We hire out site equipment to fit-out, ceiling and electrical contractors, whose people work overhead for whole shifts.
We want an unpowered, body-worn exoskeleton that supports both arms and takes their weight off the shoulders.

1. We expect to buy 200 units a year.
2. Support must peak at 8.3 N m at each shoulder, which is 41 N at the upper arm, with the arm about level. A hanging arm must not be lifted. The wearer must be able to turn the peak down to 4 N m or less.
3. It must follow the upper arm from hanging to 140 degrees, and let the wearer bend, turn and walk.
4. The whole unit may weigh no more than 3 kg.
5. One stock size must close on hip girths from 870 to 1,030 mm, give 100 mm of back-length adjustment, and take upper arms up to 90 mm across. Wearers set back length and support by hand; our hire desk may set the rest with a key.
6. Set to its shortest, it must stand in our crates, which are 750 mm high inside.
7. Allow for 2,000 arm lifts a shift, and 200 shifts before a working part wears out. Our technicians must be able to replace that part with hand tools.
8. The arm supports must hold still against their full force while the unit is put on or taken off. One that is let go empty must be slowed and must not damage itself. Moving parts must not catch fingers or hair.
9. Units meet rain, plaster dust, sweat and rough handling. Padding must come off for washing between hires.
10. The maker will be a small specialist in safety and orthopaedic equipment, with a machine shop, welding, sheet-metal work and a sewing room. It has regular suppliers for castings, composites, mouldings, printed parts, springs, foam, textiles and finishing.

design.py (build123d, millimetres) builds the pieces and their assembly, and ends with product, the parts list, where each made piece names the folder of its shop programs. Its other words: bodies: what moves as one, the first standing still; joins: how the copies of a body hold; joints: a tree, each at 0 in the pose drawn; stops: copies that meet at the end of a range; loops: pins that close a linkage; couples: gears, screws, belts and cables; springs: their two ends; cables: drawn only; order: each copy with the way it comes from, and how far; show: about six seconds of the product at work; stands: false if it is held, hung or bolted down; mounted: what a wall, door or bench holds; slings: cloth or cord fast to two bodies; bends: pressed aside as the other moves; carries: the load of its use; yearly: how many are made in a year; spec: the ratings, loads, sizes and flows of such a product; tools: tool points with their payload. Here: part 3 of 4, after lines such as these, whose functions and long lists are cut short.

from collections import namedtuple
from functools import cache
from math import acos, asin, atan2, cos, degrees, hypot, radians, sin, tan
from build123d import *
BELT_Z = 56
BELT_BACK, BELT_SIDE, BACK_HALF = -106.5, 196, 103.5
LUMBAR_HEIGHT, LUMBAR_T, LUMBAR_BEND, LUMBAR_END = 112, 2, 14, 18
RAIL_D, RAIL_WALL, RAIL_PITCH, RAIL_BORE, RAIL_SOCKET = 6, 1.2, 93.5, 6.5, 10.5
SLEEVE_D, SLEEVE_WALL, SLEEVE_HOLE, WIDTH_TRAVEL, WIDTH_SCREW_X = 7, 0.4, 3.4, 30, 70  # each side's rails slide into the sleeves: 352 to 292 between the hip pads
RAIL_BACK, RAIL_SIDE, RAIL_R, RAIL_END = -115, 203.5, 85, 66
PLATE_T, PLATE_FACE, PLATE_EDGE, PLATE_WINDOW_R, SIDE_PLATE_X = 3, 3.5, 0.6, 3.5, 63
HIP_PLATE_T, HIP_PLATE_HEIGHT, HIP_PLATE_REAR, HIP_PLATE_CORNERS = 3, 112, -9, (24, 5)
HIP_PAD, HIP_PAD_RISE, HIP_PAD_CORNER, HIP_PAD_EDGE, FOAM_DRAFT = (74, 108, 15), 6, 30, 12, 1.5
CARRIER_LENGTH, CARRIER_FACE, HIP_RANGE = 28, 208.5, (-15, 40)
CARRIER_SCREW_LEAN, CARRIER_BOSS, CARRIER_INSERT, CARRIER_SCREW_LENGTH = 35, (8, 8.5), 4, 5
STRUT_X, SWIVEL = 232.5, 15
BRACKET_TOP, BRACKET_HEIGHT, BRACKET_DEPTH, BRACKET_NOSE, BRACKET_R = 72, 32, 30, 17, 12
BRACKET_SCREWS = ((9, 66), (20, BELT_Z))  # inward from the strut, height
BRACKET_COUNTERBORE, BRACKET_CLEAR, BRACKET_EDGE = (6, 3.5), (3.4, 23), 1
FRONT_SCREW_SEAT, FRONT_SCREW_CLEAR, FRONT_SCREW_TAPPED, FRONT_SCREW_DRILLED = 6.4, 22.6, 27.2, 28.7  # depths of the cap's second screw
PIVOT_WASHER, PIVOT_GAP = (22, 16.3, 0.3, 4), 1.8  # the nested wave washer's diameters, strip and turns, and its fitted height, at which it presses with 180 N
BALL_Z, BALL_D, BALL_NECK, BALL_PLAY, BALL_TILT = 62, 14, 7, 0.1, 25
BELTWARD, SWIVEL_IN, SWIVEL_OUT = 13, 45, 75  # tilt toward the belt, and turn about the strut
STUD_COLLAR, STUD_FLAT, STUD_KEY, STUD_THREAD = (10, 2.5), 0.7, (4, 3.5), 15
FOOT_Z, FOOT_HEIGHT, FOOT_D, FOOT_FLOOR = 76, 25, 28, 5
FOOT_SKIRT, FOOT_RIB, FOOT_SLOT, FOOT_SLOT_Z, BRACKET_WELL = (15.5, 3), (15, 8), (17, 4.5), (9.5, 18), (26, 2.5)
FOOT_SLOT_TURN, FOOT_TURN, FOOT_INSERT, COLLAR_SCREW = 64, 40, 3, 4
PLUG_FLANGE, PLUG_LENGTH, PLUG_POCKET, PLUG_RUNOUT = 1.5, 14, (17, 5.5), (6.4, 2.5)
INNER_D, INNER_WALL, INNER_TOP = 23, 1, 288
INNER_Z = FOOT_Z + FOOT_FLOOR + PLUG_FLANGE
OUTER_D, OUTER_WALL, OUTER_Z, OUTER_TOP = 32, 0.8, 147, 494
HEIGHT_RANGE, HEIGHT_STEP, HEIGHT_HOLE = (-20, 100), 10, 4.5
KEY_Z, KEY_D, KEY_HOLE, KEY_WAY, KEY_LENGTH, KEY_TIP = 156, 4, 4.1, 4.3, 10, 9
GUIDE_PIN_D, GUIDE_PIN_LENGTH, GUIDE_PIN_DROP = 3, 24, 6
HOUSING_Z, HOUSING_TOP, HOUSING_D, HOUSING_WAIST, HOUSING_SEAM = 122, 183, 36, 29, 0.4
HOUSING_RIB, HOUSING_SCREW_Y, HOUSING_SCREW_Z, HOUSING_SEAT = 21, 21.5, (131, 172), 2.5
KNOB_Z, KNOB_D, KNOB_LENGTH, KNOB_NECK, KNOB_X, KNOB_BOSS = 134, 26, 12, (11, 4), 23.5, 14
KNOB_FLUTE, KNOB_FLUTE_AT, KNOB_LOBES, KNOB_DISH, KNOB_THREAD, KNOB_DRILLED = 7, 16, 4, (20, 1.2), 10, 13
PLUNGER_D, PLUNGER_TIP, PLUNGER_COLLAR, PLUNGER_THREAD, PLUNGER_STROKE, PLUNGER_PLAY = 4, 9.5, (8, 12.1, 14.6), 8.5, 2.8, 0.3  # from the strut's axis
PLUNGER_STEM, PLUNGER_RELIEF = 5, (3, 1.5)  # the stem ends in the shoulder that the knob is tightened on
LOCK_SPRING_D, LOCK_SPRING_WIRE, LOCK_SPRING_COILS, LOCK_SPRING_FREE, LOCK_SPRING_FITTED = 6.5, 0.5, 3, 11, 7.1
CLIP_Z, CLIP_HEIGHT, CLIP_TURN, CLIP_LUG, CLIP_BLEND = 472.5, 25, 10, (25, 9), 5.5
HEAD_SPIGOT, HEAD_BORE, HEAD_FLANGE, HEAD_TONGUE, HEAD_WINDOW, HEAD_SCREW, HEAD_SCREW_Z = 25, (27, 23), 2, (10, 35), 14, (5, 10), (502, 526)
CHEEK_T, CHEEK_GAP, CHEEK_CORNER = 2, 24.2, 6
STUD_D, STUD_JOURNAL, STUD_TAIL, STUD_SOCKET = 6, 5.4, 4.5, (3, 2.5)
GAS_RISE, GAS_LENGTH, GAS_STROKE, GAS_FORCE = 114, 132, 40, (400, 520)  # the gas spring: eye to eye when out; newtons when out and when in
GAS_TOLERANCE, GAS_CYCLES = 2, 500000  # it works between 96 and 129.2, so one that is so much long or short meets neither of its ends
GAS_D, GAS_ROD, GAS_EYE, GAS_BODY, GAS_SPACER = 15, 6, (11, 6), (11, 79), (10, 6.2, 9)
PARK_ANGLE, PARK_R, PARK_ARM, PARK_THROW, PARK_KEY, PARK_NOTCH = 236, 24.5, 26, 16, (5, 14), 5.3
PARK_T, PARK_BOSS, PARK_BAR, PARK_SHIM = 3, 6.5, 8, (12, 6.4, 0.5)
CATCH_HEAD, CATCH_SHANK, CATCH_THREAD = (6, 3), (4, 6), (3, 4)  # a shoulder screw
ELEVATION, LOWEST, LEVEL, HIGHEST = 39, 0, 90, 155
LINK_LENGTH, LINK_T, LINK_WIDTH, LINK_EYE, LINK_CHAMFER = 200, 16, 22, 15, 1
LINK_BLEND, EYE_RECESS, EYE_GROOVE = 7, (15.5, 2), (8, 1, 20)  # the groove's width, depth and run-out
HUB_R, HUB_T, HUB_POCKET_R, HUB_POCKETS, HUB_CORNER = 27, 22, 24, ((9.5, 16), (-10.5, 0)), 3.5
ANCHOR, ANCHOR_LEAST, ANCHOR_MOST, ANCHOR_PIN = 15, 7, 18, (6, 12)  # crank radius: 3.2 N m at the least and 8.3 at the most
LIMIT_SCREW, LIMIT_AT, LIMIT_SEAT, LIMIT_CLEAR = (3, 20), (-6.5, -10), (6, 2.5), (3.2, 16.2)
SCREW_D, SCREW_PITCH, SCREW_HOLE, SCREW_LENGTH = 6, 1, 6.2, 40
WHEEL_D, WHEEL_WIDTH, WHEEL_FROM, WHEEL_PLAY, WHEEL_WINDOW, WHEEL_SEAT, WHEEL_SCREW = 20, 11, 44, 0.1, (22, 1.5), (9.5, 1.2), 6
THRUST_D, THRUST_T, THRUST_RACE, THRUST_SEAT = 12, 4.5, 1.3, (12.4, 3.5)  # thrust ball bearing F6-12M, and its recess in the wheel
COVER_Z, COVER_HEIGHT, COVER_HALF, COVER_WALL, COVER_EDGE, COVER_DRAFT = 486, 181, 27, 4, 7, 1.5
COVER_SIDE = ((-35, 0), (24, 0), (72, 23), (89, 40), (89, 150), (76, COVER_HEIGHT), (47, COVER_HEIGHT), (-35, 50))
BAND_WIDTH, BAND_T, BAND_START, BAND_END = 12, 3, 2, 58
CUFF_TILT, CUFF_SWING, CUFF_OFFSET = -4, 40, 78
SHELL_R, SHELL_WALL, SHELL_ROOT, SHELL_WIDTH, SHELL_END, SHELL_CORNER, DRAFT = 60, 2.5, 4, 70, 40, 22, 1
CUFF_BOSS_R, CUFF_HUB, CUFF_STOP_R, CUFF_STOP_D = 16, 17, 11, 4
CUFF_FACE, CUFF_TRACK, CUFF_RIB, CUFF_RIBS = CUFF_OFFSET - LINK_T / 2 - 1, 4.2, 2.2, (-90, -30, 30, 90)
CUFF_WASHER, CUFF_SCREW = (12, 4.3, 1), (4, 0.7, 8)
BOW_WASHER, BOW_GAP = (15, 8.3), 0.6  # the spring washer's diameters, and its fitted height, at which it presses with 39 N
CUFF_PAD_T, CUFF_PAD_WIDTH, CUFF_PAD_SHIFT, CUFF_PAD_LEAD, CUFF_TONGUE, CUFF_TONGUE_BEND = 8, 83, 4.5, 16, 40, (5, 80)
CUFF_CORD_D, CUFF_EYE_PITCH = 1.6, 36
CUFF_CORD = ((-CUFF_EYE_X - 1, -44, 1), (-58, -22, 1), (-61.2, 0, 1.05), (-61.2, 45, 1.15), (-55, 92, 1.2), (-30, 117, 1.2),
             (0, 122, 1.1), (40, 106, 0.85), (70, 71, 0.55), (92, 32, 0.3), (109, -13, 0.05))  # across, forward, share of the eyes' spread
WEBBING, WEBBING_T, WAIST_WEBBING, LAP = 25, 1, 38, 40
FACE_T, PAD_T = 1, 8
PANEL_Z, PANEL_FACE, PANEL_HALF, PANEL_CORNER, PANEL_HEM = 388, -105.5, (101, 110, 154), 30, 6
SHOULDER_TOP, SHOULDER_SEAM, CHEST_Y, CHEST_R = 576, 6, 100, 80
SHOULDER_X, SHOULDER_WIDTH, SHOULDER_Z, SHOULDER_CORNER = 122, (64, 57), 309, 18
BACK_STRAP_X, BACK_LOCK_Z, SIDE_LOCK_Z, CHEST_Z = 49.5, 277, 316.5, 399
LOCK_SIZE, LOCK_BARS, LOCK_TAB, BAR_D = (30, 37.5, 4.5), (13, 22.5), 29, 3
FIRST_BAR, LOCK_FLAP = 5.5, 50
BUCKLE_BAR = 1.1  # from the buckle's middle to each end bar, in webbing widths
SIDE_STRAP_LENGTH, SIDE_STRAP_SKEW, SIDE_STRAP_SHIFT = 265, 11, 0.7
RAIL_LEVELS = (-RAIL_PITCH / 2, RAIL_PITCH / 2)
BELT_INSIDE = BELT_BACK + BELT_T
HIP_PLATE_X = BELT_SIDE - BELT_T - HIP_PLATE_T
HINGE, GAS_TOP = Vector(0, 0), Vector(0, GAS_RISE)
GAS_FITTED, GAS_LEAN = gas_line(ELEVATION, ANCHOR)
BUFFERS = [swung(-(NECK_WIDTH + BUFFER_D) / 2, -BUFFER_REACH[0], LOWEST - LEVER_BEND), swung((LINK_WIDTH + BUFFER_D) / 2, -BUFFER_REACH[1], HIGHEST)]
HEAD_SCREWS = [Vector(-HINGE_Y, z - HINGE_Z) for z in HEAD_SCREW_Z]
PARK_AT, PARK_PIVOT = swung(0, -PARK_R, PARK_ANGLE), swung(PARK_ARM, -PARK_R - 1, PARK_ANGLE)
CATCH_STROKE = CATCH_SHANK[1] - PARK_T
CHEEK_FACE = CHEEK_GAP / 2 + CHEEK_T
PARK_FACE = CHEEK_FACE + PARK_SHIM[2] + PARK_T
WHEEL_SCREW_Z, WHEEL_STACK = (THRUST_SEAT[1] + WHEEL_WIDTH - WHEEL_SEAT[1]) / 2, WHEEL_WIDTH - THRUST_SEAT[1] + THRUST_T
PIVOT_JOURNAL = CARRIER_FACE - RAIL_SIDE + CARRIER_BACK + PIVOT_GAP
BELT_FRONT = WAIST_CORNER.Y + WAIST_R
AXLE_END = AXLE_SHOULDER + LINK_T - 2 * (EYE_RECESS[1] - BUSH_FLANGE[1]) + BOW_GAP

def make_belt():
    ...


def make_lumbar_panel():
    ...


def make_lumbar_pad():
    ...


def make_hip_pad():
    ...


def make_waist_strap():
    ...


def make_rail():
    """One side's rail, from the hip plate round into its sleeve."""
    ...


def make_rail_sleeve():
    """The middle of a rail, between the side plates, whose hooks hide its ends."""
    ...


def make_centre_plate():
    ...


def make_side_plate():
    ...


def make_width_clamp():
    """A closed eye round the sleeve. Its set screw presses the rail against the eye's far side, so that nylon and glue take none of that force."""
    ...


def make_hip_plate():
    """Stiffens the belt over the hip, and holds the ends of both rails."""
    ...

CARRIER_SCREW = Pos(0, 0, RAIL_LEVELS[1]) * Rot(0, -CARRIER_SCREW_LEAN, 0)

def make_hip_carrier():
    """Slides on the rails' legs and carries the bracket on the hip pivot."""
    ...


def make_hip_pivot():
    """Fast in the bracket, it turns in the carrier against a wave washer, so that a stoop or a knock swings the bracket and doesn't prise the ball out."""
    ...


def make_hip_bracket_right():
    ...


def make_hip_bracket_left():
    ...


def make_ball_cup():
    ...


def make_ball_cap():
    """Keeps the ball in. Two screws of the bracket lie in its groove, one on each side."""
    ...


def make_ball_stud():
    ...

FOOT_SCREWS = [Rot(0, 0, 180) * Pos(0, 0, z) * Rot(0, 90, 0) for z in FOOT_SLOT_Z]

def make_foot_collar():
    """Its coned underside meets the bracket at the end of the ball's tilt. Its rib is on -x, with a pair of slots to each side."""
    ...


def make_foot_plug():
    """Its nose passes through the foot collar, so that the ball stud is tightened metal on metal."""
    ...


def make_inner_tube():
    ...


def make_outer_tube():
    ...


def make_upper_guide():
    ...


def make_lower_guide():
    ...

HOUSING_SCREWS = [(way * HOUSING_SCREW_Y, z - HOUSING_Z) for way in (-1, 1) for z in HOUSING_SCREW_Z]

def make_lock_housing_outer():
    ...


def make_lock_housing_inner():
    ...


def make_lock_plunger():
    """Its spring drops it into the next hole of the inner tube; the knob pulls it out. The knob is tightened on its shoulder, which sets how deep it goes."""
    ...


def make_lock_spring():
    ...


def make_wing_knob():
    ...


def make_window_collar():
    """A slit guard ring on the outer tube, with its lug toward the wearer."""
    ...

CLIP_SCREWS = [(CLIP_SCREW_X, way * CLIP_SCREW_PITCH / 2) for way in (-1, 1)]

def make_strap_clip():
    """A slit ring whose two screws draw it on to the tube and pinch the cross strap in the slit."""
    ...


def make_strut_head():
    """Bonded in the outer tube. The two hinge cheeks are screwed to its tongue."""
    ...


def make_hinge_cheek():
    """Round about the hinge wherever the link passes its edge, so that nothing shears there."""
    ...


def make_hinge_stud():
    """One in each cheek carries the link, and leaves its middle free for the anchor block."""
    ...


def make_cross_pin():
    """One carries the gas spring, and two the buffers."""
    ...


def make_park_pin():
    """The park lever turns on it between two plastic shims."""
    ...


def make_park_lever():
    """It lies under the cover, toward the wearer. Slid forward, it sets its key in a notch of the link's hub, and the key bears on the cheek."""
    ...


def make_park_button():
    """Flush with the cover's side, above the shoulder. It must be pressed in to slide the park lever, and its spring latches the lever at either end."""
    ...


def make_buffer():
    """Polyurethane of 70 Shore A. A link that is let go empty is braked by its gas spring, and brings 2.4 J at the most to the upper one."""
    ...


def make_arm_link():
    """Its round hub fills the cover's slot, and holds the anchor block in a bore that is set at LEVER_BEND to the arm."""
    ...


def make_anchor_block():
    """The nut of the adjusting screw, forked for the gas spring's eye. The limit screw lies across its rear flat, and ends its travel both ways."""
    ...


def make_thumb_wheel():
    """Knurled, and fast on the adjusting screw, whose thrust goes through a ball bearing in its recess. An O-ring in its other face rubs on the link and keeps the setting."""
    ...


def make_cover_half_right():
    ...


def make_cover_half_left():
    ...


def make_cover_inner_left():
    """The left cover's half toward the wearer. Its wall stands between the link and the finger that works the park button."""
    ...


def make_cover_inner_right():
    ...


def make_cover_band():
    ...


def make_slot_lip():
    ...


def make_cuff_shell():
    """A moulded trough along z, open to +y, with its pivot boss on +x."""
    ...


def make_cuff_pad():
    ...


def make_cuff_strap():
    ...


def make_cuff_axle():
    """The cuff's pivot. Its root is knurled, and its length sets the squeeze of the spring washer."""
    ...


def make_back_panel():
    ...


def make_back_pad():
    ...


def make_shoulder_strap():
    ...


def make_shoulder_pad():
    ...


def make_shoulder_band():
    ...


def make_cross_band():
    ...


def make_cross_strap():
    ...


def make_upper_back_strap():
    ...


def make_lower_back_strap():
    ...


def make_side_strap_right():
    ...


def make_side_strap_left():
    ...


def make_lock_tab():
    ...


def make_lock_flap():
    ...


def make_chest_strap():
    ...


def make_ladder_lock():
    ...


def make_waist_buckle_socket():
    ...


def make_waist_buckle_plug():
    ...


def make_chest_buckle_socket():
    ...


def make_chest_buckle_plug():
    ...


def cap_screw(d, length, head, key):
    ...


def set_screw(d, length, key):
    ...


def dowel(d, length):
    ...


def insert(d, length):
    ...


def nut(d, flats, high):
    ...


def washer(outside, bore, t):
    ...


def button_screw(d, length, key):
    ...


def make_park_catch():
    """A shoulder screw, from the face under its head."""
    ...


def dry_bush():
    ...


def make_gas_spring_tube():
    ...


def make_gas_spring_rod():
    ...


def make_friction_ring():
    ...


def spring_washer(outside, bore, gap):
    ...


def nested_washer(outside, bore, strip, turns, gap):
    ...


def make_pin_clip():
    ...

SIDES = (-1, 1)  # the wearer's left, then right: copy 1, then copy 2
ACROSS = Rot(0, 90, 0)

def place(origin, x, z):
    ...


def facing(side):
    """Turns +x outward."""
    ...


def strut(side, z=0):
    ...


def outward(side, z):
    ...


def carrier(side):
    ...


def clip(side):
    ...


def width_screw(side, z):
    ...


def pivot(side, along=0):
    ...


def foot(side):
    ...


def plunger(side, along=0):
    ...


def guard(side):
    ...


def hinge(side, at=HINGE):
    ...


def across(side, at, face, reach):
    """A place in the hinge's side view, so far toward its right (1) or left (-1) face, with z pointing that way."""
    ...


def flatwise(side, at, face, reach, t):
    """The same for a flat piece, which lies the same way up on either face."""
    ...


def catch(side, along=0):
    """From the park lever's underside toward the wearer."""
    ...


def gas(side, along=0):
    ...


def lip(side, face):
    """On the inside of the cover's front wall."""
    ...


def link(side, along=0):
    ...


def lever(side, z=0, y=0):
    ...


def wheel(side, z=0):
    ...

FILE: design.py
def cuff(side, up=0):
    return link(side, LINK_LENGTH) * Rot(CUFF_TILT, 0, 0) * Pos(-side * CUFF_OFFSET, 0, up) * Rot(0, 90 - 90 * side, 0)


def back_lock(side):
    return place((side * BACK_STRAP_X, BELT_INSIDE, BACK_LOCK_Z), (-1, 0, 0), (0, -1, 0))


def side_lock(side):
    return place((side * SHOULDER_X, CHEST_Y, SIDE_LOCK_Z), (1, 0, 0), (0, 1, 0))


def buckle(side, y, z):
    return place((0, y + WEBBING_T, z), (0, 0, side), (0, 1, 0))


def round_bar(y):
    """A looped strap on a bar at y, leaving toward +y."""
    return Pos(0, y, -WEBBING_T) * Rot(0, 0, 180)


def spot(location, *point):
    return tuple((location * Pos(*point)).position) if point else tuple(location.position)


def way(location, *direction):
    return tuple((location * Pos(*direction)).position - location.position)


if __name__ == "__main__":
    rail, rail_sleeve, side_plate, hip_plate, hip_pad, hip_carrier = make_rail(), make_rail_sleeve(), make_side_plate(), make_hip_plate(), make_hip_pad(), make_hip_carrier()
    hip_pivot, ball_cup, ball_cap, ball_stud, foot_collar, foot_plug = make_hip_pivot(), make_ball_cup(), make_ball_cap(), make_ball_stud(), make_foot_collar(), make_foot_plug()
    inner_tube, outer_tube, upper_guide, lower_guide = make_inner_tube(), make_outer_tube(), make_upper_guide(), make_lower_guide()
    housing_outer, housing_inner, lock_plunger, lock_spring = make_lock_housing_outer(), make_lock_housing_inner(), make_lock_plunger(), make_lock_spring()
    wing_knob, window_collar, strap_clip = make_wing_knob(), make_window_collar(), make_strap_clip()
    strut_head, hinge_cheek, hinge_stud, cross_pin, buffer = make_strut_head(), make_hinge_cheek(), make_hinge_stud(), make_cross_pin(), make_buffer()

    park_lever, park_pin, park_catch, park_button = make_park_lever(), make_park_pin(), make_park_catch(), make_park_button()
    gas_tube, gas_rod, width_clamp = make_gas_spring_tube(), make_gas_spring_rod(), make_width_clamp()
    arm_link, anchor_block, thumb_wheel, friction_ring = make_arm_link(), make_anchor_block(), make_thumb_wheel(), make_friction_ring()
    cover_band, slot_lip = make_cover_band(), make_slot_lip()
    cuff_shell, cuff_pad, cuff_strap, cuff_axle = make_cuff_shell(), make_cuff_pad(), make_cuff_strap(), make_cuff_axle()
    shoulder_strap, shoulder_pad, shoulder_band, cross_strap, lock_tab = make_shoulder_strap(), make_shoulder_pad(), make_shoulder_band(), make_cross_strap(), make_lock_tab()
    upper_strap, lower_strap, chest_strap, waist_strap, lock_flap = make_upper_back_strap(), make_lower_back_strap(), make_chest_strap(), make_waist_strap(), make_lock_flap()
    ladder_lock, pin_clip, bush = make_ladder_lock(), make_pin_clip(), dry_bush()
    pivot_washer, bow_washer = nested_washer(*PIVOT_WASHER, PIVOT_GAP), spring_washer(*BOW_WASHER, BOW_GAP)
    thrust_bearing, thrust_race = washer(THRUST_D - 0.2, SCREW_D + 0.04, THRUST_T - THRUST_RACE), washer(THRUST_D, SCREW_D + 0.2, THRUST_RACE)
    cuff_washer, park_shim, gas_spacer, guide_pin = washer(*CUFF_WASHER), washer(*PARK_SHIM), washer(*GAS_SPACER), washer(GUIDE_PIN_D, 1.8, GUIDE_PIN_LENGTH)
    bracket_screw, front_screw, housing_screw, clip_screw = cap_screw(3, 25, 5.5, 2.5), cap_screw(3, 20, 5.5, 2.5), cap_screw(3, 8, 5.5, 2.5), cap_screw(2.5, 8, 4.5, 2)
    head_screw, cuff_screw, housing_nut, stud_nut = button_screw(*HEAD_SCREW, 3), button_screw(CUFF_SCREW[0], CUFF_SCREW[2], 2.5), nut(3, 5.5, 2.4), nut(STUD_D, 10, 3)
    rail_screw, collar_screw, wheel_screw, adjusting_screw = set_screw(3, CARRIER_SCREW_LENGTH, 1.5), set_screw(3, COLLAR_SCREW, 1.5), set_screw(3, WHEEL_SCREW, 1.5), set_screw(SCREW_D, SCREW_LENGTH, 3)
    rail_insert, foot_insert, key_pin, stop_pin = insert(3, CARRIER_INSERT), insert(3, FOOT_INSERT), dowel(KEY_D, KEY_LENGTH), dowel(CUFF_STOP_D, LINK_T + 4)
    park_key, anchor_pin, limit_screw = dowel(*PARK_KEY), dowel(*ANCHOR_PIN), cap_screw(*LIMIT_SCREW, 5.5, 2.5)
    assembly = Compound(children=[
        place((0, BELT_BACK, BELT_Z), (0, 0, 1), (0, 1, 0)) * make_belt(),  # Belt-1
        place((0, BELT_BACK - LUMBAR_T, BELT_Z), (0, 0, 1), (0, 1, 0)) * make_lumbar_panel(),  # Lumbar panel-1
        place((0, BELT_INSIDE, BELT_Z), (0, 0, 1), (0, 1, 0)) * make_lumbar_pad(),  # Lumbar pad-1
        *[Pos(0, RAIL_BACK, BELT_Z + z) * Rot(0, 90 - 90 * s, 0) * rail for s in SIDES for z in RAIL_LEVELS],  # Rail
        *[place((0, RAIL_BACK, BELT_Z + z), (0, 1, 0), (1, 0, 0)) * rail_sleeve for z in RAIL_LEVELS],  # Rail sleeve
        *[width_screw(s, z) * Rot(0, -90, 0) * width_clamp for s in SIDES for z in RAIL_LEVELS],  # Width clamp
        *[width_screw(s, z) * Pos(0, 0, RAIL_D / 2 + CARRIER_SCREW_LENGTH) * rail_screw for s in SIDES for z in RAIL_LEVELS],  # Width screw
        Pos(0, RAIL_BACK, BELT_Z) * Rot(90, 0, 0) * make_centre_plate(),  # Centre plate-1
        *[Pos(s * SIDE_PLATE_X, RAIL_BACK, BELT_Z) * Rot(90, 0, 0) * facing(s) * side_plate for s in SIDES],  # Side plate
        *[Pos(s * HIP_PLATE_X, 0, BELT_Z) * Rot(0, 90 - 90 * s, 0) * hip_plate for s in SIDES],  # Hip plate
        *[place((s * HIP_PLATE_X, HIP_PLATE_REAR + 2 + HIP_PAD[0] / 2, BELT_Z + HIP_PAD_RISE), (0, 1, 0), (-s, 0, 0)) * hip_pad for s in SIDES],  # Hip pad
        *[buckle(s, BELT_FRONT, BELT_Z) * round_bar(round(BUCKLE_BAR * WAIST_WEBBING)) * waist_strap for s in SIDES],  # Waist strap
        buckle(-1, BELT_FRONT, BELT_Z) * make_waist_buckle_socket(),  # Waist buckle socket-1
        buckle(1, BELT_FRONT, BELT_Z) * make_waist_buckle_plug(),  # Waist buckle plug-1
        *[carrier(s) * hip_carrier for s in SIDES],  # Hip carrier
        *[carrier(s) * CARRIER_SCREW * Pos(0, 0, CARRIER_BOSS[1]) * rail_insert for s in SIDES],  # Carrier insert
        *[carrier(s) * CARRIER_SCREW * Pos(0, 0, RAIL_D / 2 + CARRIER_SCREW_LENGTH) * rail_screw for s in SIDES],  # Carrier screw
        *[pivot(s) * hip_pivot for s in SIDES],  # Hip pivot
        *[pivot(s, PIVOT_GAP / 2 - PIVOT_JOURNAL) * pivot_washer for s in SIDES],  # Pivot washer
        Pos(-STRUT_X, 0, BRACKET_TOP) * make_hip_bracket_left(),  # Hip bracket left-1
        Pos(STRUT_X, 0, BRACKET_TOP) * make_hip_bracket_right(),  # Hip bracket right-1
        *[Pos(s * (STRUT_X - x), BRACKET_COUNTERBORE[1] - BRACKET_DEPTH / 2, z) * Rot(90, 0, 0) * bracket_screw for s in SIDES for x, z in BRACKET_SCREWS],  # Bracket screw
        *[Pos(s * (STRUT_X + BRACKET_SCREWS[0][0]), BRACKET_DEPTH / 2 - FRONT_SCREW_SEAT, BRACKET_SCREWS[0][1]) * Rot(-90, 0, 0) * front_screw for s in SIDES],  # Front screw
        *[strut(s, BALL_Z) * ball_cup for s in SIDES],  # Ball cup
        *[strut(s, BALL_Z) * ball_cap for s in SIDES],  # Ball cap
        *[strut(s, BALL_Z) * ball_stud for s in SIDES],  # Ball stud
        *[foot(s) * foot_collar for s in SIDES],  # Foot collar
        *[foot(s) * at * Pos(0, 0, FOOT_RIB[0]) * foot_insert for s in SIDES for at in FOOT_SCREWS],  # Foot insert
        *[foot(s) * at * Pos(0, 0, INNER_D / 2 + COLLAR_SCREW) * collar_screw for s in SIDES for at in FOOT_SCREWS],  # Foot screw
        *[strut(s, FOOT_Z + FOOT_FLOOR) * foot_plug for s in SIDES],  # Foot plug
        *[outward(s, INNER_Z) * inner_tube for s in SIDES],  # Inner tube
        *[strut(s, INNER_TOP) * upper_guide for s in SIDES],  # Upper guide
        *[strut(s, INNER_TOP - GUIDE_PIN_DROP) * ACROSS * Pos(0, 0, -GUIDE_PIN_LENGTH / 2) * guide_pin for s in SIDES],  # Guide pin
        *[outward(s, OUTER_Z) * outer_tube for s in SIDES],  # Outer tube
        *[outward(s, OUTER_Z) * lower_guide for s in SIDES],  # Lower guide
        *[outward(s, KEY_Z) * Rot(0, -90, 0) * Pos(0, 0, KEY_TIP) * key_pin for s in SIDES],  # Key pin
        *[outward(s, HOUSING_Z) * housing_outer for s in SIDES],  # Lock housing outer
        *[outward(s, HOUSING_Z) * Rot(0, 0, 180) * housing_inner for s in SIDES],  # Lock housing inner
        *[outward(s, HOUSING_Z) * Pos(HOUSING_SEAT, y, z) * ACROSS * housing_screw for s in SIDES for y, z in HOUSING_SCREWS],  # Housing screw
        *[outward(s, HOUSING_Z) * Pos(-HOUSING_SEAT, y, z) * Rot(0, -90, 0) * housing_nut for s in SIDES for y, z in HOUSING_SCREWS],  # Housing nut
        *[plunger(s) * lock_plunger for s in SIDES],  # Lock plunger
        *[plunger(s, PLUNGER_COLLAR[2]) * lock_spring for s in SIDES],  # Lock spring
        *[plunger(s, KNOB_X) * wing_knob for s in SIDES],  # Wing knob
        *[guard(s) * window_collar for s in SIDES],  # Window collar
        *[guard(s) * Rot(0, -90, 0) * Pos(0, 0, OUTER_D / 2 + COLLAR_SCREW) * collar_screw for s in SIDES],  # Collar screw
        *[clip(s) * strap_clip for s in SIDES],  # Strap clip
        *[clip(s) * Pos(x, -CLIP_LUG[1] / 2, z) * Rot(90, 0, 0) * clip_screw for s in SIDES for x, z in CLIP_SCREWS],  # Clip screw
        *[strut(s, OUTER_TOP) * strut_head for s in SIDES],  # Strut head
        *[flatwise(s, HINGE, face, CHEEK_GAP / 2, CHEEK_T) * hinge_cheek for s in SIDES for face in SIDES],  # Hinge cheek
        *[across(s, at, face, CHEEK_FACE) * head_screw for s in SIDES for face in SIDES for at in HEAD_SCREWS],  # Head screw
        *[across(s, HINGE, face, CHEEK_GAP / 2) * hinge_stud for s in SIDES for face in SIDES],  # Hinge stud
        *[across(s, HINGE, face, CHEEK_FACE) * stud_nut for s in SIDES for face in SIDES],  # Stud nut
        *[across(s, at, s, 0) * buffer for s in SIDES for at in BUFFERS],  # Buffer
        *[across(s, at, -s, -CHEEK_FACE) * cross_pin for s in SIDES for at in (GAS_TOP, *BUFFERS)],  # Cross pin
        *[across(s, at, face * s, CHEEK_FACE + play) * pin_clip for s in SIDES for at, face, play in ((GAS_TOP, -1, 0.12), (BUFFERS[0], -1, 0.12), (BUFFERS[1], -1, 0.12), (PARK_PIVOT, 1, 0.07))],  # Pin clip
        *[across(s, GAS_TOP, face, GAS_EYE[1] / 2 + 0.05) * gas_spacer for s in SIDES for face in SIDES],  # Gas spring spacer
        *[gas(s) * gas_tube for s in SIDES],  # Gas spring tube
        *[gas(s, GAS_FITTED) * gas_rod for s in SIDES],  # Gas spring rod
        *[across(s, PARK_PIVOT, -s, reach) * park_shim for s in SIDES for reach in (CHEEK_FACE, PARK_FACE)],  # Park shim
        *[flatwise(s, PARK_PIVOT, -s, PARK_FACE - PARK_T, PARK_T) * park_lever for s in SIDES],  # Park lever
        *[across(s, PARK_AT, s, -PARK_FACE) * park_key for s in SIDES],  # Park key
        *[across(s, PARK_PIVOT, s, -PARK_FACE - PARK_SHIM[2]) * park_pin for s in SIDES],  # Park pin
        *[catch(s) * park_catch for s in SIDES],  # Park catch
        *[catch(s, PARK_T) * lock_spring for s in SIDES],  # Park spring
        *[catch(s, CATCH_SHANK[1]) * park_button for s in SIDES],  # Park button
        *[link(s) * arm_link for s in SIDES],  # Arm link
        *[across(s, HINGE, face, HUB_T / 2) * bush for s in SIDES for face in SIDES],  # Hinge bush
        *[link(s, LINK_LENGTH) * Rot(0, 90 * face, 0) * Pos(0, 0, LINK_T / 2 - EYE_RECESS[1]) * bush for s in SIDES for face in SIDES],  # Cuff bush
        *[lever(s, ANCHOR) * anchor_block for s in SIDES],  # Anchor block
        *[lever(s, ANCHOR) * ACROSS * Pos(0, 0, -ANCHOR_PIN[1] / 2) * anchor_pin for s in SIDES],  # Anchor pin
        *[lever(s, LIMIT_AT[1], LIMIT_AT[0]) * ACROSS * Pos(0, 0, HUB_T / 2 - LIMIT_SEAT[1]) * limit_screw for s in SIDES],  # Limit screw
        *[wheel(s, WHEEL_WIDTH - WHEEL_STACK + 0.5 + SCREW_LENGTH) * adjusting_screw for s in SIDES],  # Adjusting screw
        *[wheel(s, WHEEL_WIDTH - WHEEL_STACK) * thrust_race for s in SIDES],  # Thrust race
        *[wheel(s, WHEEL_WIDTH - WHEEL_STACK + THRUST_RACE) * thrust_bearing for s in SIDES],  # Thrust bearing
        *[wheel(s) * thumb_wheel for s in SIDES],  # Thumb wheel
        *[wheel(s, WHEEL_SCREW_Z) * ACROSS * Pos(0, 0, SCREW_D / 2 + WHEEL_SCREW) * wheel_screw for s in SIDES],  # Wheel screw
        *[wheel(s, WHEEL_WIDTH - WHEEL_SEAT[1] / 2 + WHEEL_PLAY / 4) * friction_ring for s in SIDES],  # Friction ring
        strut(-1, COVER_Z) * Plane.YZ.location * make_cover_half_left(),  # Cover half left-1
        strut(-1, COVER_Z) * Plane.YZ.location * make_cover_inner_left(),  # Cover inner left-1
        strut(1, COVER_Z) * Plane.YZ.location * make_cover_inner_right(),  # Cover inner right-1
        strut(1, COVER_Z) * Plane.YZ.location * make_cover_half_right(),  # Cover half right-1
        *[strut(s, COVER_Z + BAND_START) * Pos(0, COVER_SIDE[0][0], 0) * Rot(90, 0, 0) * cover_band for s in SIDES],  # Cover band
        *[lip(s, face) * slot_lip for s in SIDES for face in SIDES],  # Slot lip
        *[link(s, LINK_LENGTH) * Pos(s * LINK_T / 2, -CUFF_STOP_R, 0) * Rot(0, -90 * s, 0) * stop_pin for s in SIDES],  # Stop pin
        *[cuff(s) * cuff_shell for s in SIDES],  # Cuff shell
        *[cuff(s) * ACROSS * Pos(0, 0, CUFF_FACE) * cuff_axle for s in SIDES],  # Cuff axle
        *[cuff(s) * ACROSS * Pos(0, 0, CUFF_FACE + AXLE_END - BOW_GAP / 2) * bow_washer for s in SIDES],  # Spring washer
        *[cuff(s) * ACROSS * Pos(0, 0, CUFF_FACE + AXLE_END) * cuff_washer for s in SIDES],  # Cuff washer
        *[cuff(s) * ACROSS * Pos(0, 0, CUFF_FACE + AXLE_END + CUFF_WASHER[2]) * cuff_screw for s in SIDES],  # Cuff screw
        *[cuff(s, CUFF_PAD_SHIFT) * place((SHELL_R, CUFF_PAD_LEAD, 0), (0, 0, -1), (-1, 0, 0)) * cuff_pad for s in SIDES],  # Cuff pad
        *[cuff(s) * place((-SHELL_R - WEBBING_T, 0, 0), (0, 0, -1), (1, 0, 0)) * cuff_strap for s in SIDES],  # Cuff strap
        place((0, PANEL_FACE, PANEL_Z), (-1, 0, 0), (0, 1, 0)) * make_back_panel(),  # Back panel-1
        place((0, PANEL_FACE + FACE_T, PANEL_Z), (-1, 0, 0), (0, 1, 0)) * make_back_pad(),  # Back pad-1
        *[place((s * SHOULDER_X, SHOULDER_SEAM, SHOULDER_TOP), (-1, 0, 0), (0, 0, -1)) * shoulder_strap for s in SIDES],  # Shoulder strap
        *[place((s * SHOULDER_X, SHOULDER_SEAM, SHOULDER_TOP - FACE_T), (-1, 0, 0), (0, 0, -1)) * shoulder_pad for s in SIDES],  # Shoulder pad
        *[Pos(s * SHOULDER_X, SHOULDER_SEAM, SHOULDER_TOP) * shoulder_band for s in SIDES],  # Shoulder band
        *[place((0, PANEL_FACE - WEBBING_T, CLIP_Z), (0, 0, s), (0, 1, 0)) * cross_strap for s in SIDES],  # Cross strap
        Pos(0, PANEL_FACE - WEBBING_T, CLIP_Z) * Rot(90, 0, 0) * make_cross_band(),  # Cross band-1
        *[lock(s) * ladder_lock for lock in (back_lock, side_lock) for s in SIDES],  # Ladder lock
        *[back_lock(s) * Pos(0, LOCK_BARS[0], -WEBBING_T) * upper_strap for s in SIDES],  # Upper back strap
        *[back_lock(s) * round_bar(LOCK_BARS[1]) * lower_strap for s in SIDES],  # Lower back strap
        *[back_lock(s) * Pos(0, FIRST_BAR, -2 * WEBBING_T) * lock_flap for s in SIDES],  # Lock flap
        *[side_lock(s) * Pos(0, FIRST_BAR - BAR_D / 2, 0) * lock_tab for s in SIDES],  # Lock tab
        side_lock(-1) * Pos(-SIDE_STRAP_SHIFT, 0, 0) * round_bar(LOCK_BARS[1]) * Rot(0, 0, SIDE_STRAP_SKEW) * make_side_strap_left(),  # Side strap left-1
        side_lock(1) * Pos(SIDE_STRAP_SHIFT, 0, 0) * round_bar(LOCK_BARS[1]) * Rot(0, 0, -SIDE_STRAP_SKEW) * make_side_strap_right(),  # Side strap right-1
        *[buckle(s, CHEST_Y, CHEST_Z) * round_bar(round(BUCKLE_BAR * WEBBING)) * chest_strap for s in SIDES],  # Chest strap
        buckle(-1, CHEST_Y, CHEST_Z) * make_chest_buckle_socket(),  # Chest buckle socket-1
        buckle(1, CHEST_Y, CHEST_Z) * make_chest_buckle_plug(),  # Chest buckle plug-1
    ])


# ---------------------------------------------------------------- product
CLOTH, ORANGE, NYLON, GREY, DARK = "#1c1c1c fabric", "#a8432a", "#2c2c2c plastic", "#707070 anodised aluminium", "#363434 anodised aluminium"
ALUMINIUM, STAINLESS, ACETAL = "aluminium 6061-T6", "stainless steel 303", "acetal (POM)"
MADE = [  # material, finish, pieces. Foam that shows is faced with knitted cloth, which on the cuff pad has a silicone grip
    ("fabric", CLOTH, "Belt, Lumbar panel, Waist strap, Back panel, Shoulder strap, Shoulder band, Cross strap, Cross band, Upper back strap, Lower back strap, Lock tab, Lock flap, Side strap left, Side strap right, Chest strap, Cuff strap, Slot lip"),
    ("fabric", ORANGE + " fabric", "Cover band"),
    ("foam", CLOTH, "Lumbar pad, Hip pad, Back pad, Shoulder pad, Cuff pad"),
    ("foam", "#0e0e0e fabric", "Cover half left, Cover half right, Cover inner left, Cover inner right"),
    ("PA12", NYLON, "Centre plate, Side plate, Hip plate, Hip carrier, Foot collar"),
    ("PA6-GF30", NYLON, "Cuff shell"),
    ("PA12", "#3a3a3a plastic", "Lock housing outer, Lock housing inner"),
    (ALUMINIUM, ORANGE + " anodised aluminium", "Rail"),
    ("aluminium 7075-T6", ORANGE + " anodised aluminium", "Rail sleeve"),
    (ALUMINIUM, GREY, "Hip bracket left, Hip bracket right, Window collar, Strap clip, Strut head, Park lever, Hip pivot"),
    ("aluminium 7075-T6", GREY, "Hinge cheek"),
    (ALUMINIUM, "#8c8c8c anodised aluminium", "Wing knob, Thumb wheel, Park button"),
    ("aluminium 7075-T6", DARK, "Inner tube, Outer tube, Width clamp"),
    (ALUMINIUM, "aluminium", "Foot plug"),
    ("aluminium 7075-T6", "#464646 anodised aluminium", "Arm link"),
    ("aluminium 7075-T6", "#8c8c8c anodised aluminium", "Anchor block, Park pin"),
    (STAINLESS, "stainless steel", "Lock plunger, Hinge stud, Cross pin"),
    ("stainless steel 420", "stainless steel", "Ball stud, Cuff axle"),  # bar as sold, hardened and tempered to 800 MPa
    ("brass C360", "brass", "Ball cap"),
    (ACETAL, "white plastic", "Ball cup, Upper guide, Lower guide"),
    ("TPU", "black rubber", "Buffer"),
    ("stainless steel 304", "stainless steel", "Lock spring"),
]
PIECES = {name: {"folder": name.lower().replace(" ", "_"), "material": material, "finish": finish} for material, finish, names in MADE for name in names.split(", ")}
PIECES["Park spring"] = dict(PIECES["Lock spring"])
PIECES |= {name: {"bought": standard} for name, standard in {
    "Bracket screw": "ISO4762 M3x25", "Front screw": "ISO4762 M3x20", "Housing screw": "ISO4762 M3x8", "Housing nut": "ISO4032 M3", "Clip screw": "ISO4762 M2.5x8",
    "Carrier screw": "ISO4026 M3x5", "Width screw": "ISO4026 M3x5", "Foot screw": "ISO4026 M3x4", "Collar screw": "ISO4026 M3x4", "Wheel screw": "ISO4026 M3x6", "Adjusting screw": "ISO4026 M6x40",
    "Carrier insert": "INSERT M3x4", "Foot insert": "INSERT M3x3", "Head screw": "ISO7380 M5x10", "Cuff screw": "ISO7380 M4x8", "Stud nut": "ISO4035 M6", "Pin clip": "DIN6799 4", "Friction ring": "ORING 6x1.5",
    "Key pin": "ISO2338 4x10", "Park key": "ISO2338 5x14", "Anchor pin": "ISO2338 6x12", "Limit screw": "ISO4762 M3x20", "Stop pin": "ISO2338 4x20"}.items()}
PIECES |= {name: {"bought": sold_as, "material": "stainless steel 304", "finish": "stainless steel", "grams": grams} for name, sold_as, grams in (
    ("Guide pin", "spring pin 3 x 24, ISO 8752", 0.8), ("Cuff washer", "large washer 4.3 x 12 x 1, ISO 7093", 0.8), ("Park catch", "shoulder screw 4 x 6, M3 x 4, head 6 x 3", 1.4))}
PIECES |= {name: {"bought": "flanged dry bush 8 x 10 x 5.5, ISO 3547, PTFE on a bronze back", "material": "phosphor bronze", "finish": "bronze", "grams": 2} for name in ("Hinge bush", "Cuff bush")}
PIECES |= {name: {"bought": "stainless thrust ball bearing F6-12M, 6 x 12 x 4.5", "material": "stainless steel 420", "finish": "stainless steel", "grams": grams} for name, grams in (("Thrust race", 0.8), ("Thrust bearing", 1.4))}
PIECES |= {name: {"bought": sold_as, "material": ACETAL, "finish": NYLON, "grams": grams} for name, sold_as, grams in (
    ("Ladder lock", "ladder lock for 25 mm webbing", 3), ("Gas spring spacer", "plastic spacer 6.2 x 10 x 9", 0.6), ("Park shim", "plastic washer 6.4 x 12 x 0.5", 0.1),
    ("Waist buckle socket", "side-release buckle for 38 mm webbing", 13), ("Waist buckle plug", "side-release buckle for 38 mm webbing", 7),
    ("Chest buckle socket", "side-release buckle for 25 mm webbing", 7), ("Chest buckle plug", "side-release buckle for 25 mm webbing", 4))}
PIECES |= {name: {"bought": sold_as, "material": "stainless spring steel 301", "finish": "stainless steel", "grams": grams, "flexible": True} for name, sold_as, grams in (
    ("Spring washer", "curved spring washer 8.3 x 15 x 0.35, free height 1.2, 65 N/mm", 0.3), ("Pivot washer", "nested wave washer 16.3 x 22, 3 waves, 4 turns of 0.3, free height 2.55, 240 N/mm", 1.6))}
GAS_SPRING = (f"gas spring {GAS_ROD}/{GAS_D}, stroke {GAS_STROKE}, {GAS_LENGTH} +-{GAS_TOLERANCE} between dry-bushed eyes, {GAS_FORCE[0]} N out and {GAS_FORCE[1]} N in, "
              f"extension damped to 0.2 m/s over the whole stroke, rated for {GAS_CYCLES} full strokes")
PIECES["Gas spring tube"] = {"bought": GAS_SPRING, "material": "mild steel S235", "finish": "black paint", "grams": 45}
PIECES["Gas spring rod"] = {"bought": GAS_SPRING, "material": "steel C45", "finish": "chrome", "grams": 17}


def thread(male, d, pitch, start, end):
    return {"male": male, "d": d, "pitch": pitch, "from": start, "to": end}


PIECES["Ball stud"]["threads"] = [thread(True, 6, 1, (0, 0, FOOT_Z - BALL_Z), (0, 0, FOOT_Z - BALL_Z + STUD_THREAD))]
PIECES["Foot plug"]["threads"] = [thread(False, 6, 1, (0, 0, PLUG_RUNOUT[1] - FOOT_FLOOR), (0, 0, PLUG_FLANGE + PLUG_LENGTH - PLUG_POCKET[1]))]
PIECES["Lock plunger"]["threads"] = [thread(True, PLUNGER_D, 0.7, (0, 0, KNOB_X + PLUNGER_RELIEF[1]), (0, 0, KNOB_X + PLUNGER_THREAD))]
PIECES["Wing knob"]["threads"] = [thread(False, PLUNGER_D, 0.7, (0, 0, 0), (0, 0, KNOB_THREAD))]
PIECES["Park catch"]["threads"] = [thread(True, CATCH_THREAD[0], 0.5, (0, 0, CATCH_SHANK[1]), (0, 0, CATCH_SHANK[1] + CATCH_THREAD[1]))]


HAND = {-1: "left", 1: "right"}
UP, DOWN, FORWARD, BACKWARD = (0, 0, 1), (0, 0, -1), (0, 1, 0), (0, -1, 0)
LIFT_RANGE, CUFF_RANGE = [LOWEST - ELEVATION, HIGHEST - ELEVATION], [-CUFF_SWING - CUFF_TILT, CUFF_SWING - CUFF_TILT]
ANCHOR_RANGE, ARM_LEVEL = [ANCHOR_LEAST - ANCHOR, ANCHOR_MOST - ANCHOR], LEVEL - ELEVATION
PEAK_TORQUE, ARM_LOAD = 8.3, 41  # N m at the hinge and N at the cuff, at the highest setting


def one(name, side):
    return f"{name}-{(side + 3) // 2}"


def each(name, side, count):
    return [f"{name}-{k + 1 + count * (side > 0)}" for k in range(count)]


def ones(names, side):
    """A side's copies; '2 Buffer' stands for both of its buffers."""
    return [copy for name in names.split(", ") for copy in (each(name[2:], side, int(name[0])) if name[0].isdigit() else [one(name, side)])]


def both(name):
    return [one(name, side) for side in SIDES]


def outer(name, side):
    """Of a side's left and right copy, the one away from the wearer."""
    return each(name, side, 2)[side > 0]


def inner(name, side):
    return each(name, side, 2)[side < 0]


def cover(side):
    """A side's left and right cover half."""
    return [f"Cover half {HAND[side]}-1", f"Cover inner {HAND[side]}-1"][::-side]


def put(copies, direction=None, travel=None, **more):
    step = {"put": copies if isinstance(copies, list) else [copies], **more}
    return step | ({"from": direction, "travel": travel} if direction else {})


def bodies(s):
    return {f"{HAND[s]} {name}": copies for name, copies in {
        "rails": ones("2 Rail, Hip plate, Hip pad", s),
        "carrier": ones("Hip carrier, Carrier insert, Carrier screw", s),
        "bracket": [f"Hip bracket {HAND[s]}-1", *ones("Hip pivot, Pivot washer, Ball cup, Ball cap, 2 Bracket screw, Front screw", s)],
        "foot": ones("Ball stud, Foot collar, 2 Foot insert, 2 Foot screw, Foot plug, Inner tube, Upper guide, Guide pin", s),
        "strut": cover(s) + ones("Outer tube, Lower guide, Key pin, Lock housing outer, Lock housing inner, 4 Housing screw, 4 Housing nut, Lock spring, Window collar, Collar screw, Strap clip, 2 Clip screw, "
                                 "Strut head, 2 Hinge cheek, 4 Head screw, 2 Hinge stud, 2 Stud nut, 2 Buffer, 3 Cross pin, 4 Pin clip, 2 Gas spring spacer, Park pin, 2 Park shim, Cover band, 2 Slot lip", s),
        "knob": ones("Wing knob, Lock plunger", s),
        "park lever": ones("Park lever, Park key, Park spring", s),
        "button": ones("Park button, Park catch", s),
        "gas tube": ones("Gas spring tube", s),
        "gas rod": ones("Gas spring rod", s),
        "link": ones("Arm link, Stop pin, Limit screw, Thrust race, 2 Hinge bush, 2 Cuff bush", s),
        "adjuster": ones("Adjusting screw, Thumb wheel, Wheel screw, Friction ring, Thrust bearing", s),
        "anchor": ones("Anchor block, Anchor pin", s),
        "cuff": ones("Cuff shell, Cuff axle, Spring washer, Cuff washer, Cuff screw, Cuff pad, Cuff strap", s)}.items()}

def joins(s):
    half, lips = "socket" if s < 0 else "plug", each("Slot lip", s, 2)
    pairs = {
        "sew": [("Side plate", "Lumbar panel-1"),  # the plates are stitched on round the bars between their slots and windows
                ("Waist strap", "Belt-1"), ("Lower back strap", "Belt-1"), (f"Side strap {HAND[s]}-1", "Belt-1"), ("Chest strap", "Shoulder strap"),
                ("Upper back strap", "Back panel-1"), ("Shoulder band", "Back panel-1"), ("Shoulder band", "Shoulder strap"), ("Cross strap", "Back panel-1"), ("Cross strap", "Cross band-1"),
                ("Lock tab", "Shoulder strap"), ("Lock flap", "Upper back strap"), ("Upper back strap", "Ladder lock"), ("Lock tab", f"Ladder lock-{(s + 7) // 2}"),
                *[("Cover band", shell) for shell in cover(s)],  # the cover opens like a book on this seam
                *zip(lips, cover(s)),
                *[(f"{where} strap", f"{where} buckle {half}-1") for where in ("Waist", "Chest")]],  # not sewn, but reeved through two bars so that they adjust, as are the side and lower back straps
        "glue": [*[("Hip plate", rail) for rail in each("Rail", s, 2)], ("Side plate", "Rail sleeve-1"), ("Side plate", "Rail sleeve-2"), ("Hip pivot", f"Hip bracket {HAND[s]}-1"),
                 ("Foot plug", "Inner tube"), ("Foot collar", "Inner tube"), ("Outer tube", "Strut head"), ("Window collar", "Outer tube"), ("Key pin", "Lock housing inner"),
                 cover(s), *zip(cover(s), each("Hinge cheek", s, 2)), ("Cuff pad", "Cuff shell"), ("Cuff strap", "Cuff pad"), ("Hip pad", "Hip plate"), ("Shoulder pad", "Shoulder strap"),  # hook-and-loop tape, so that they come off
                 ("Wing knob", "Lock plunger"), ("Park button", "Park catch"), ("Thumb wheel", "Adjusting screw"), ("Cuff screw", "Cuff axle"), ("Ball stud", "Foot plug")],  # threads with threadlocker, which the other fixing screws have too
        "press": [("Carrier insert", "Hip carrier"), *[(copy, "Foot collar") for copy in each("Foot insert", s, 2)], ("Cuff axle", "Cuff shell"),  # knurled, and heat-set
                  ("Guide pin", "Inner tube"), ("Guide pin", "Upper guide"), ("Park key", "Park lever"), *[(copy, "Arm link") for copy in ones("Stop pin, 2 Hinge bush, 2 Cuff bush", s)]],
        "clamp": [("Strap clip", "Outer tube"), ("Lock housing outer", "Outer tube"), ("Lock housing inner", "Outer tube")]}
    return [[*(name if name[-1].isdigit() else one(name, s) for name in pair), kind] for kind, listed in pairs.items() for pair in listed]


def joints(s):
    h, right, out, along = HAND[s], way(strut(s), 1, 0, 0), way(outward(s, 0), 1, 0, 0), way(lever(s), *UP)

    def joint(name, kind, on, moves, at, axis, span=None, **more):
        return {"name": f"{h} {name}", "type": kind, "on": on if on == "belt" else f"{h} {on}", "moves": f"{h} {moves}", "at": at, "axis": axis, **({"range": span} if span else {}), **more}

    return [
        joint("width", "slide", "belt", "rails", spot(width_screw(s, RAIL_LEVELS[1])), (s, 0, 0), [-WIDTH_TRAVEL, 0], holds_by=[each("Width screw", s, 2)[1], each("Rail", s, 2)[1]]),
        joint("hip setting", "slide", "rails", "carrier", spot(carrier(s)), FORWARD, HIP_RANGE, holds_by=[one("Carrier screw", s), each("Rail", s, 2)[1]]),
        # The wearer's arm and the harness hold the strut upright, and end its swing and its turn
        joint("hip swing", "hinge", "carrier", "bracket", spot(pivot(s)), (1, 0, 0), holds_by=ones("Pivot washer, Hip carrier", s)),
        joint("hip", "ball", "bracket", "foot", spot(strut(s, BALL_Z)), UP, {"tilt": sorted((-s * BELTWARD, s * BALL_TILT)), "lean": [-BALL_TILT, BALL_TILT], "turn": sorted((s * SWIVEL_IN, -s * SWIVEL_OUT))}, holds_by="hand"),
        joint("height", "slide", "foot", "strut", spot(strut(s, OUTER_Z)), UP, HEIGHT_RANGE, after={f"{h} lock": PLUNGER_STROKE}, holds_by=ones("Lock plunger, Inner tube", s)),  # it catches only at the holes, in steps of 10
        joint("lock", "slide", "strut", "knob", spot(plunger(s, KNOB_X)), out, [0, PLUNGER_STROKE]),
        # An empty cuff brushes the loose harness on its way down; a hanging arm turns the strut outward, and the cuff clears it.
        joint("park", "hinge", "strut", "park lever", spot(hinge(s, PARK_PIVOT)), right, [0, PARK_THROW], after={f"{h} catch": CATCH_STROKE}, holds_by=[one("Park catch", s), inner("Hinge cheek", s)]),
        joint("catch", "slide", "park lever", "button", spot(catch(s, PARK_T / 2)), out, [0, CATCH_STROKE]),
        joint("lift", "hinge", "strut", "link", spot(link(s)), right, LIFT_RANGE, holds_by="load", after={f"{h} park": PARK_THROW}),
        joint("gas spring eye", "hinge", "strut", "gas tube", spot(gas(s)), right),
        joint("gas spring", "slide", "gas tube", "gas rod", spot(gas(s, GAS_FITTED)), way(gas(s), *DOWN), [GAS_LENGTH - GAS_STROKE - GAS_FITTED, GAS_LENGTH - GAS_FITTED]),
        # The wheel stands outside the cover, and is turned between thumb and finger with the link parked level: the spring then presses across the screw, and the scale is on top.
        joint("thumb wheel", "hinge", "link", "adjuster", spot(wheel(s)), along, [-travel / SCREW_PITCH * 360 for travel in reversed(ANCHOR_RANGE)], holds_by=ones("Friction ring, Arm link", s)),
        joint("assistance", "slide", "link", "anchor", spot(lever(s, ANCHOR)), along, ANCHOR_RANGE),
        joint("cuff", "hinge", "link", "cuff", spot(link(s, LINK_LENGTH)), right, CUFF_RANGE, holds_by=[one("Spring washer", s), outer("Cuff bush", s)])]


def stops(s):
    return [{"joint": f"{HAND[s]} {name}", "at": at, "between": pair} for name, pair, ends in (
        *[("lift", [one("Arm link", s), buffer], [end]) for buffer, end in zip(each("Buffer", s, 2), LIFT_RANGE)],
        ("height", ones("Key pin, Inner tube", s), HEIGHT_RANGE), ("hip setting", ones("Hip carrier, Hip plate", s), HIP_RANGE[1:]),
        ("lock", ones("Wing knob, Lock housing outer", s), [0]), ("lock", ones("Lock plunger, Lock housing outer", s), [PLUNGER_STROKE]),
        ("park", [one("Park key", s), inner("Hinge cheek", s)], [0, PARK_THROW]),
        ("catch", ones("Park catch, Park lever", s), [0]), ("catch", ones("Park button, Park lever", s), [CATCH_STROKE]),
        ("assistance", ones("Anchor block, Limit screw", s), ANCHOR_RANGE), ("cuff", ones("Stop pin, Cuff shell", s), CUFF_RANGE)) for at in ends]


def springs(s):
    h, seat = HAND[s], PLUNGER_COLLAR[2]
    return [{"copy": one("Lock spring", s), "from": [f"{h} knob", spot(plunger(s, seat))], "to": [f"{h} strut", spot(plunger(s, seat + LOCK_SPRING_FITTED))]},
            {"copy": one("Park spring", s), "from": [f"{h} park lever", spot(catch(s, PARK_T))], "to": [f"{h} button", spot(catch(s, PARK_T + LOCK_SPRING_FITTED))]}]


def bends(s):
    """Cloth and foam that are pushed aside."""
    return [*[["Lumbar panel-1", rail] for rail in each("Rail", s, 2)], ones("Shoulder strap, Cuff shell", s),
            *[[cloth, pusher] for cloth in each("Slot lip", s, 2) for pusher in ones("Arm link, Thumb wheel, Wheel screw, Adjusting screw, Thrust race, Thrust bearing", s)]]


def cables(s):
    loop = []
    for edge in SIDES:
        path = [(x, y, edge * share * CUFF_EYE_PITCH / 2) for x, y, share in CUFF_CORD]
        ways = [tuple(b - a for a, b in zip(path[max(k - 1, 0)], path[min(k + 1, len(path) - 1)])) for k in range(len(path))]
        loop.append({"d": CUFF_CORD_D, "finish": ORANGE + " rubber", "through": [[f"{HAND[s]} cuff", spot(cuff(s), *p), way(cuff(s), *Vector(w).normalized())] for p, w in zip(path, ways)]})
    return loop


def limb_order(s):
    h, right, left, out, inward = HAND[s], way(strut(s), 1, 0, 0), way(strut(s), -1, 0, 0), way(outward(s, 0), 1, 0, 0), way(outward(s, 0), -1, 0, 0)
    tip, rib, screws, head_screws = way(lever(s), *UP), way(foot(s), -1, 0, 0), each("Bracket screw", s, 2), each("Head screw", s, 4)
    bushes, cheeks, studs, nuts, lips, buffers = ones("2 Hinge bush, 2 Cuff bush", s), *(each(name, s, 2) for name in ("Hinge cheek", "Hinge stud", "Stud nut", "Slot lip", "Buffer"))
    pins, clips, shims = each("Cross pin", s, 3), each("Pin clip", s, 4), each("Park shim", s, 2)

    def fit(names, *how, **more):
        return put(ones(names, s), *how, **more)

    def group(name, *steps):
        return {"group": f"{h} {name}", "steps": list(steps)}

    def join_in(name, *how):
        return put(f"@{h} {name}", *how)

    def cheek(k, outside, inside):
        return group(f"cheek {k}", put(cheeks[k]), put(studs[k], inside, 10), put(nuts[k], outside, 8)), join_in(f"cheek {k}", outside, 15), put(head_screws[2 * k:2 * k + 2], outside, 14)

    return [
        group("ball", fit("Ball stud"), fit("Ball cap", UP, 35)),
        group("collar", fit("Foot collar"), fit("2 Foot insert", rib, 6)),
        group("inner", fit("Inner tube"), fit("Foot plug", DOWN, 20), fit("Upper guide", UP, 15), fit("Guide pin", out, 26), fit("Lower guide", DOWN, 95),
              join_in("collar", DOWN, 30), fit("2 Foot screw", rib, 8), join_in("ball", DOWN, 20)),
        fit("Ball cup", UP, 25), join_in("inner", UP, 25), put(screws[0], BACKWARD, 30), fit("Front screw", FORWARD, 28),
        group("wheel", fit("Thumb wheel"), fit("Friction ring", tip, 4), fit("Thrust race, Thrust bearing", way(lever(s), *DOWN), 6)),
        group("spring", fit("Gas spring tube, Gas spring rod"), fit("Anchor block", way(lever(s), *BACKWARD), 20), fit("Anchor pin", out, 15)),
        group("link", fit("Arm link"), put(bushes[0::2], left, 10), put(bushes[1::2], right, 10), fit("Stop pin", inward, 22),
              join_in("wheel", right, 22), fit("Adjusting screw", tip, 86), fit("Wheel screw", right, 9), join_in("spring", tip, 62)),
        group("head", fit("Outer tube"), fit("Window collar", DOWN, 110), fit("Collar screw", out, 8), fit("Strap clip", UP, 60), fit("Strut head", UP, 30),
              *cheek(0, left, right), join_in("link", right, 30), *cheek(1, right, left),
              put(buffers[0], DOWN, 30), put(buffers[1], way(strut(s), *FORWARD), 25), put(pins[1:], out, 36),
              group("park lever", fit("Park lever"), fit("Park key", out, 6), fit("Park catch", out, 12), fit("Park spring", inward, 10), fit("Park button", inward, 10)),
              put(shims[0], inward, 5), join_in("park lever", inward, 18), put(shims[1], inward, 5), fit("Park pin", inward, 40),
              # The limit screw is still out, and the anchor block is run out to a radius of 24. The link on its upper buffer then spans 134.4, and is lowered until the free gas spring's eye meets its pin.
              fit("2 Gas spring spacer", UP, 20), put(pins[0], out, 36), put(clips[:3], way(across(s, HINGE, -s, 0), -1, 0, 0), 9), put(clips[3], way(across(s, HINGE, s, 0), -1, 0, 0), 9),
              # The link itself presses the spring in. It is parked level, the block is run in to the scale, and it is parked as drawn for the limit screw.
              # A worn spring is changed the same way backward, with only the cover, that screw and that pin off: the link is lowered, and the block runs off its thread and comes out upward with it.
              fit("Limit screw", right, 26)),
        join_in("head", UP, 160),
        group("inner housing", fit("Lock housing inner"), fit("Key pin", out, 12), fit("4 Housing nut", inward, 8)), join_in("inner housing", inward, 18),
        group("outer housing", fit("Lock housing outer"), fit("Lock spring", inward, 25), fit("Lock plunger", inward, 35), fit("Wing knob", out, 12)),
        join_in("outer housing", out, 25), fit("4 Housing screw", out, 12),
        group("cuff", fit("Cuff shell"), fit("Cuff axle", out, 10), fit("Cuff strap", in_place="threaded"), fit("Cuff pad", way(cuff(s), *UP), 90)), join_in("cuff", inward, 18),
        fit("Spring washer", out, 8), fit("Cuff washer", out, 8), fit("Cuff screw", out, 12),
        *[step for k, (shell, cloth, outside) in enumerate(zip(cover(s), lips, (left, right))) for step in (
            group(f"cover {k}", put(shell), put(cloth, way(strut(s), *BACKWARD), 8)), join_in(f"cover {k}", outside, 30))],
        fit("Cover band", way(strut(s), 0, -0.7, 0.7), 20)]


def frame_order(s):
    """A side's rails, with the carrier and its bracket, are pushed into the sleeves."""
    h, out, boss = HAND[s], (s, 0, 0), way(carrier(s) * CARRIER_SCREW, *UP)
    return [
        {"group": f"{h} carrier", "steps": [put(one("Hip carrier", s)), put(one("Carrier insert", s), boss, 8),
                                            {"group": f"{h} pivot", "steps": [put(one("Hip pivot", s)), put(one("Pivot washer", s), out, 22)]}, put(f"@{h} pivot", (-s, 0, 0), 25),
                                            put(f"Hip bracket {h}-1", out, 15), put(each("Bracket screw", s, 2)[1], BACKWARD, 30)]},
        put(each("Rail", s, 2), out, 62), put(f"@{h} carrier", FORWARD, 85), put(one("Carrier screw", s), boss, 8), put(one("Hip plate", s), FORWARD, 15), put(each("Width screw", s, 2), FORWARD, 8)]


def buckled(where):
    steps = [put([f"{where} buckle socket-1", f"{where} buckle plug-1"]), put(both(f"{where} strap"), in_place="threaded")]
    return {"group": f"{where} closure", "steps": steps}, put(f"@{where} closure", FORWARD, 10)


ORDER = [
    put(both("Rail sleeve")), put("Centre plate-1", (1, 0, 0), 125),
    *[step for s in SIDES for step in (
        {"group": f"{HAND[s]} plate", "steps": [put(one("Side plate", s)), put(each("Width clamp", s, 2), FORWARD, 14)]}, put(f"@{HAND[s]} plate", (s, 0, 0), 30))],
    *frame_order(-1), *frame_order(1), put("Lumbar panel-1", FORWARD, 30), put("Belt-1", in_place="threaded"),
    *[put(one("Hip pad", s), (-s, 0, 0), 15) for s in SIDES], *buckled("Waist"),
    *limb_order(-1), *limb_order(1),
    *[step for s in SIDES for step in (put(one("Cross strap", s), in_place="threaded"), put(each("Clip screw", s, 2), way(clip(s), 0, -1, 0), 12))],
    put("Back panel-1", FORWARD, 10), put("Cross band-1", BACKWARD, 10), put(both("Shoulder band"), UP, 10), put(both("Shoulder strap"), FORWARD, 20),
    *[step for k, strap in enumerate([*both("Upper back strap"), *both("Lock tab")], 1) for step in (
        {"group": f"lock {k}", "steps": [put(f"Ladder lock-{k}"), put(strap, in_place="threaded")]}, put(f"@lock {k}", FORWARD, 10))],
    put([*both("Lower back strap"), "Side strap left-1", "Side strap right-1"], in_place="threaded"), put(both("Lock flap"), FORWARD, 10), *buckled("Chest"),
    put(["Lumbar pad-1", "Back pad-1"], (0, 0.8, -0.6), 15), put(both("Shoulder pad"), (0, -0.6, -0.8), 10)]


def arms(seconds, lift, outward_turn, cuff_tilt, forward_lean=0, outward_tilt=0):
    move = {}
    for k, s in enumerate(SIDES):
        for name, value, sign in (("lift", lift, 1), ("hip.turn", outward_turn, -s), ("cuff", cuff_tilt, 1), ("hip.lean", forward_lean, 1), ("hip.tilt", outward_tilt, s)):
            move[f"{HAND[s]} {name}"] = sign * (value[k] if isinstance(value, tuple) else value)
    return {"move": move, "seconds": seconds}


def park(throw):
    return [{"move": {f"{HAND[s]} {name}": value for s in SIDES}, "seconds": seconds} for name, value, seconds in (("catch", CATCH_STROKE, 0.1), ("park", throw, 0.2), ("catch", 0, 0.1))]


SHOW = [
    *park(PARK_THROW), arms(0.8, ARM_LEVEL, 0, 8), arms(0.8, 105, 10, 20, 4, -3), arms(0.8, (112, 65), (0, 35), (25, 10), (5, -4), -4), arms(0.8, (65, 112), (35, 0), (10, 25), (-4, 5), -4),
    arms(0.8, ARM_LEVEL, 60, 0, 0, -2), arms(0.9, LIFT_RANGE[0], 40, 0), arms(0.7, 0, 0, 0), *park(0)]
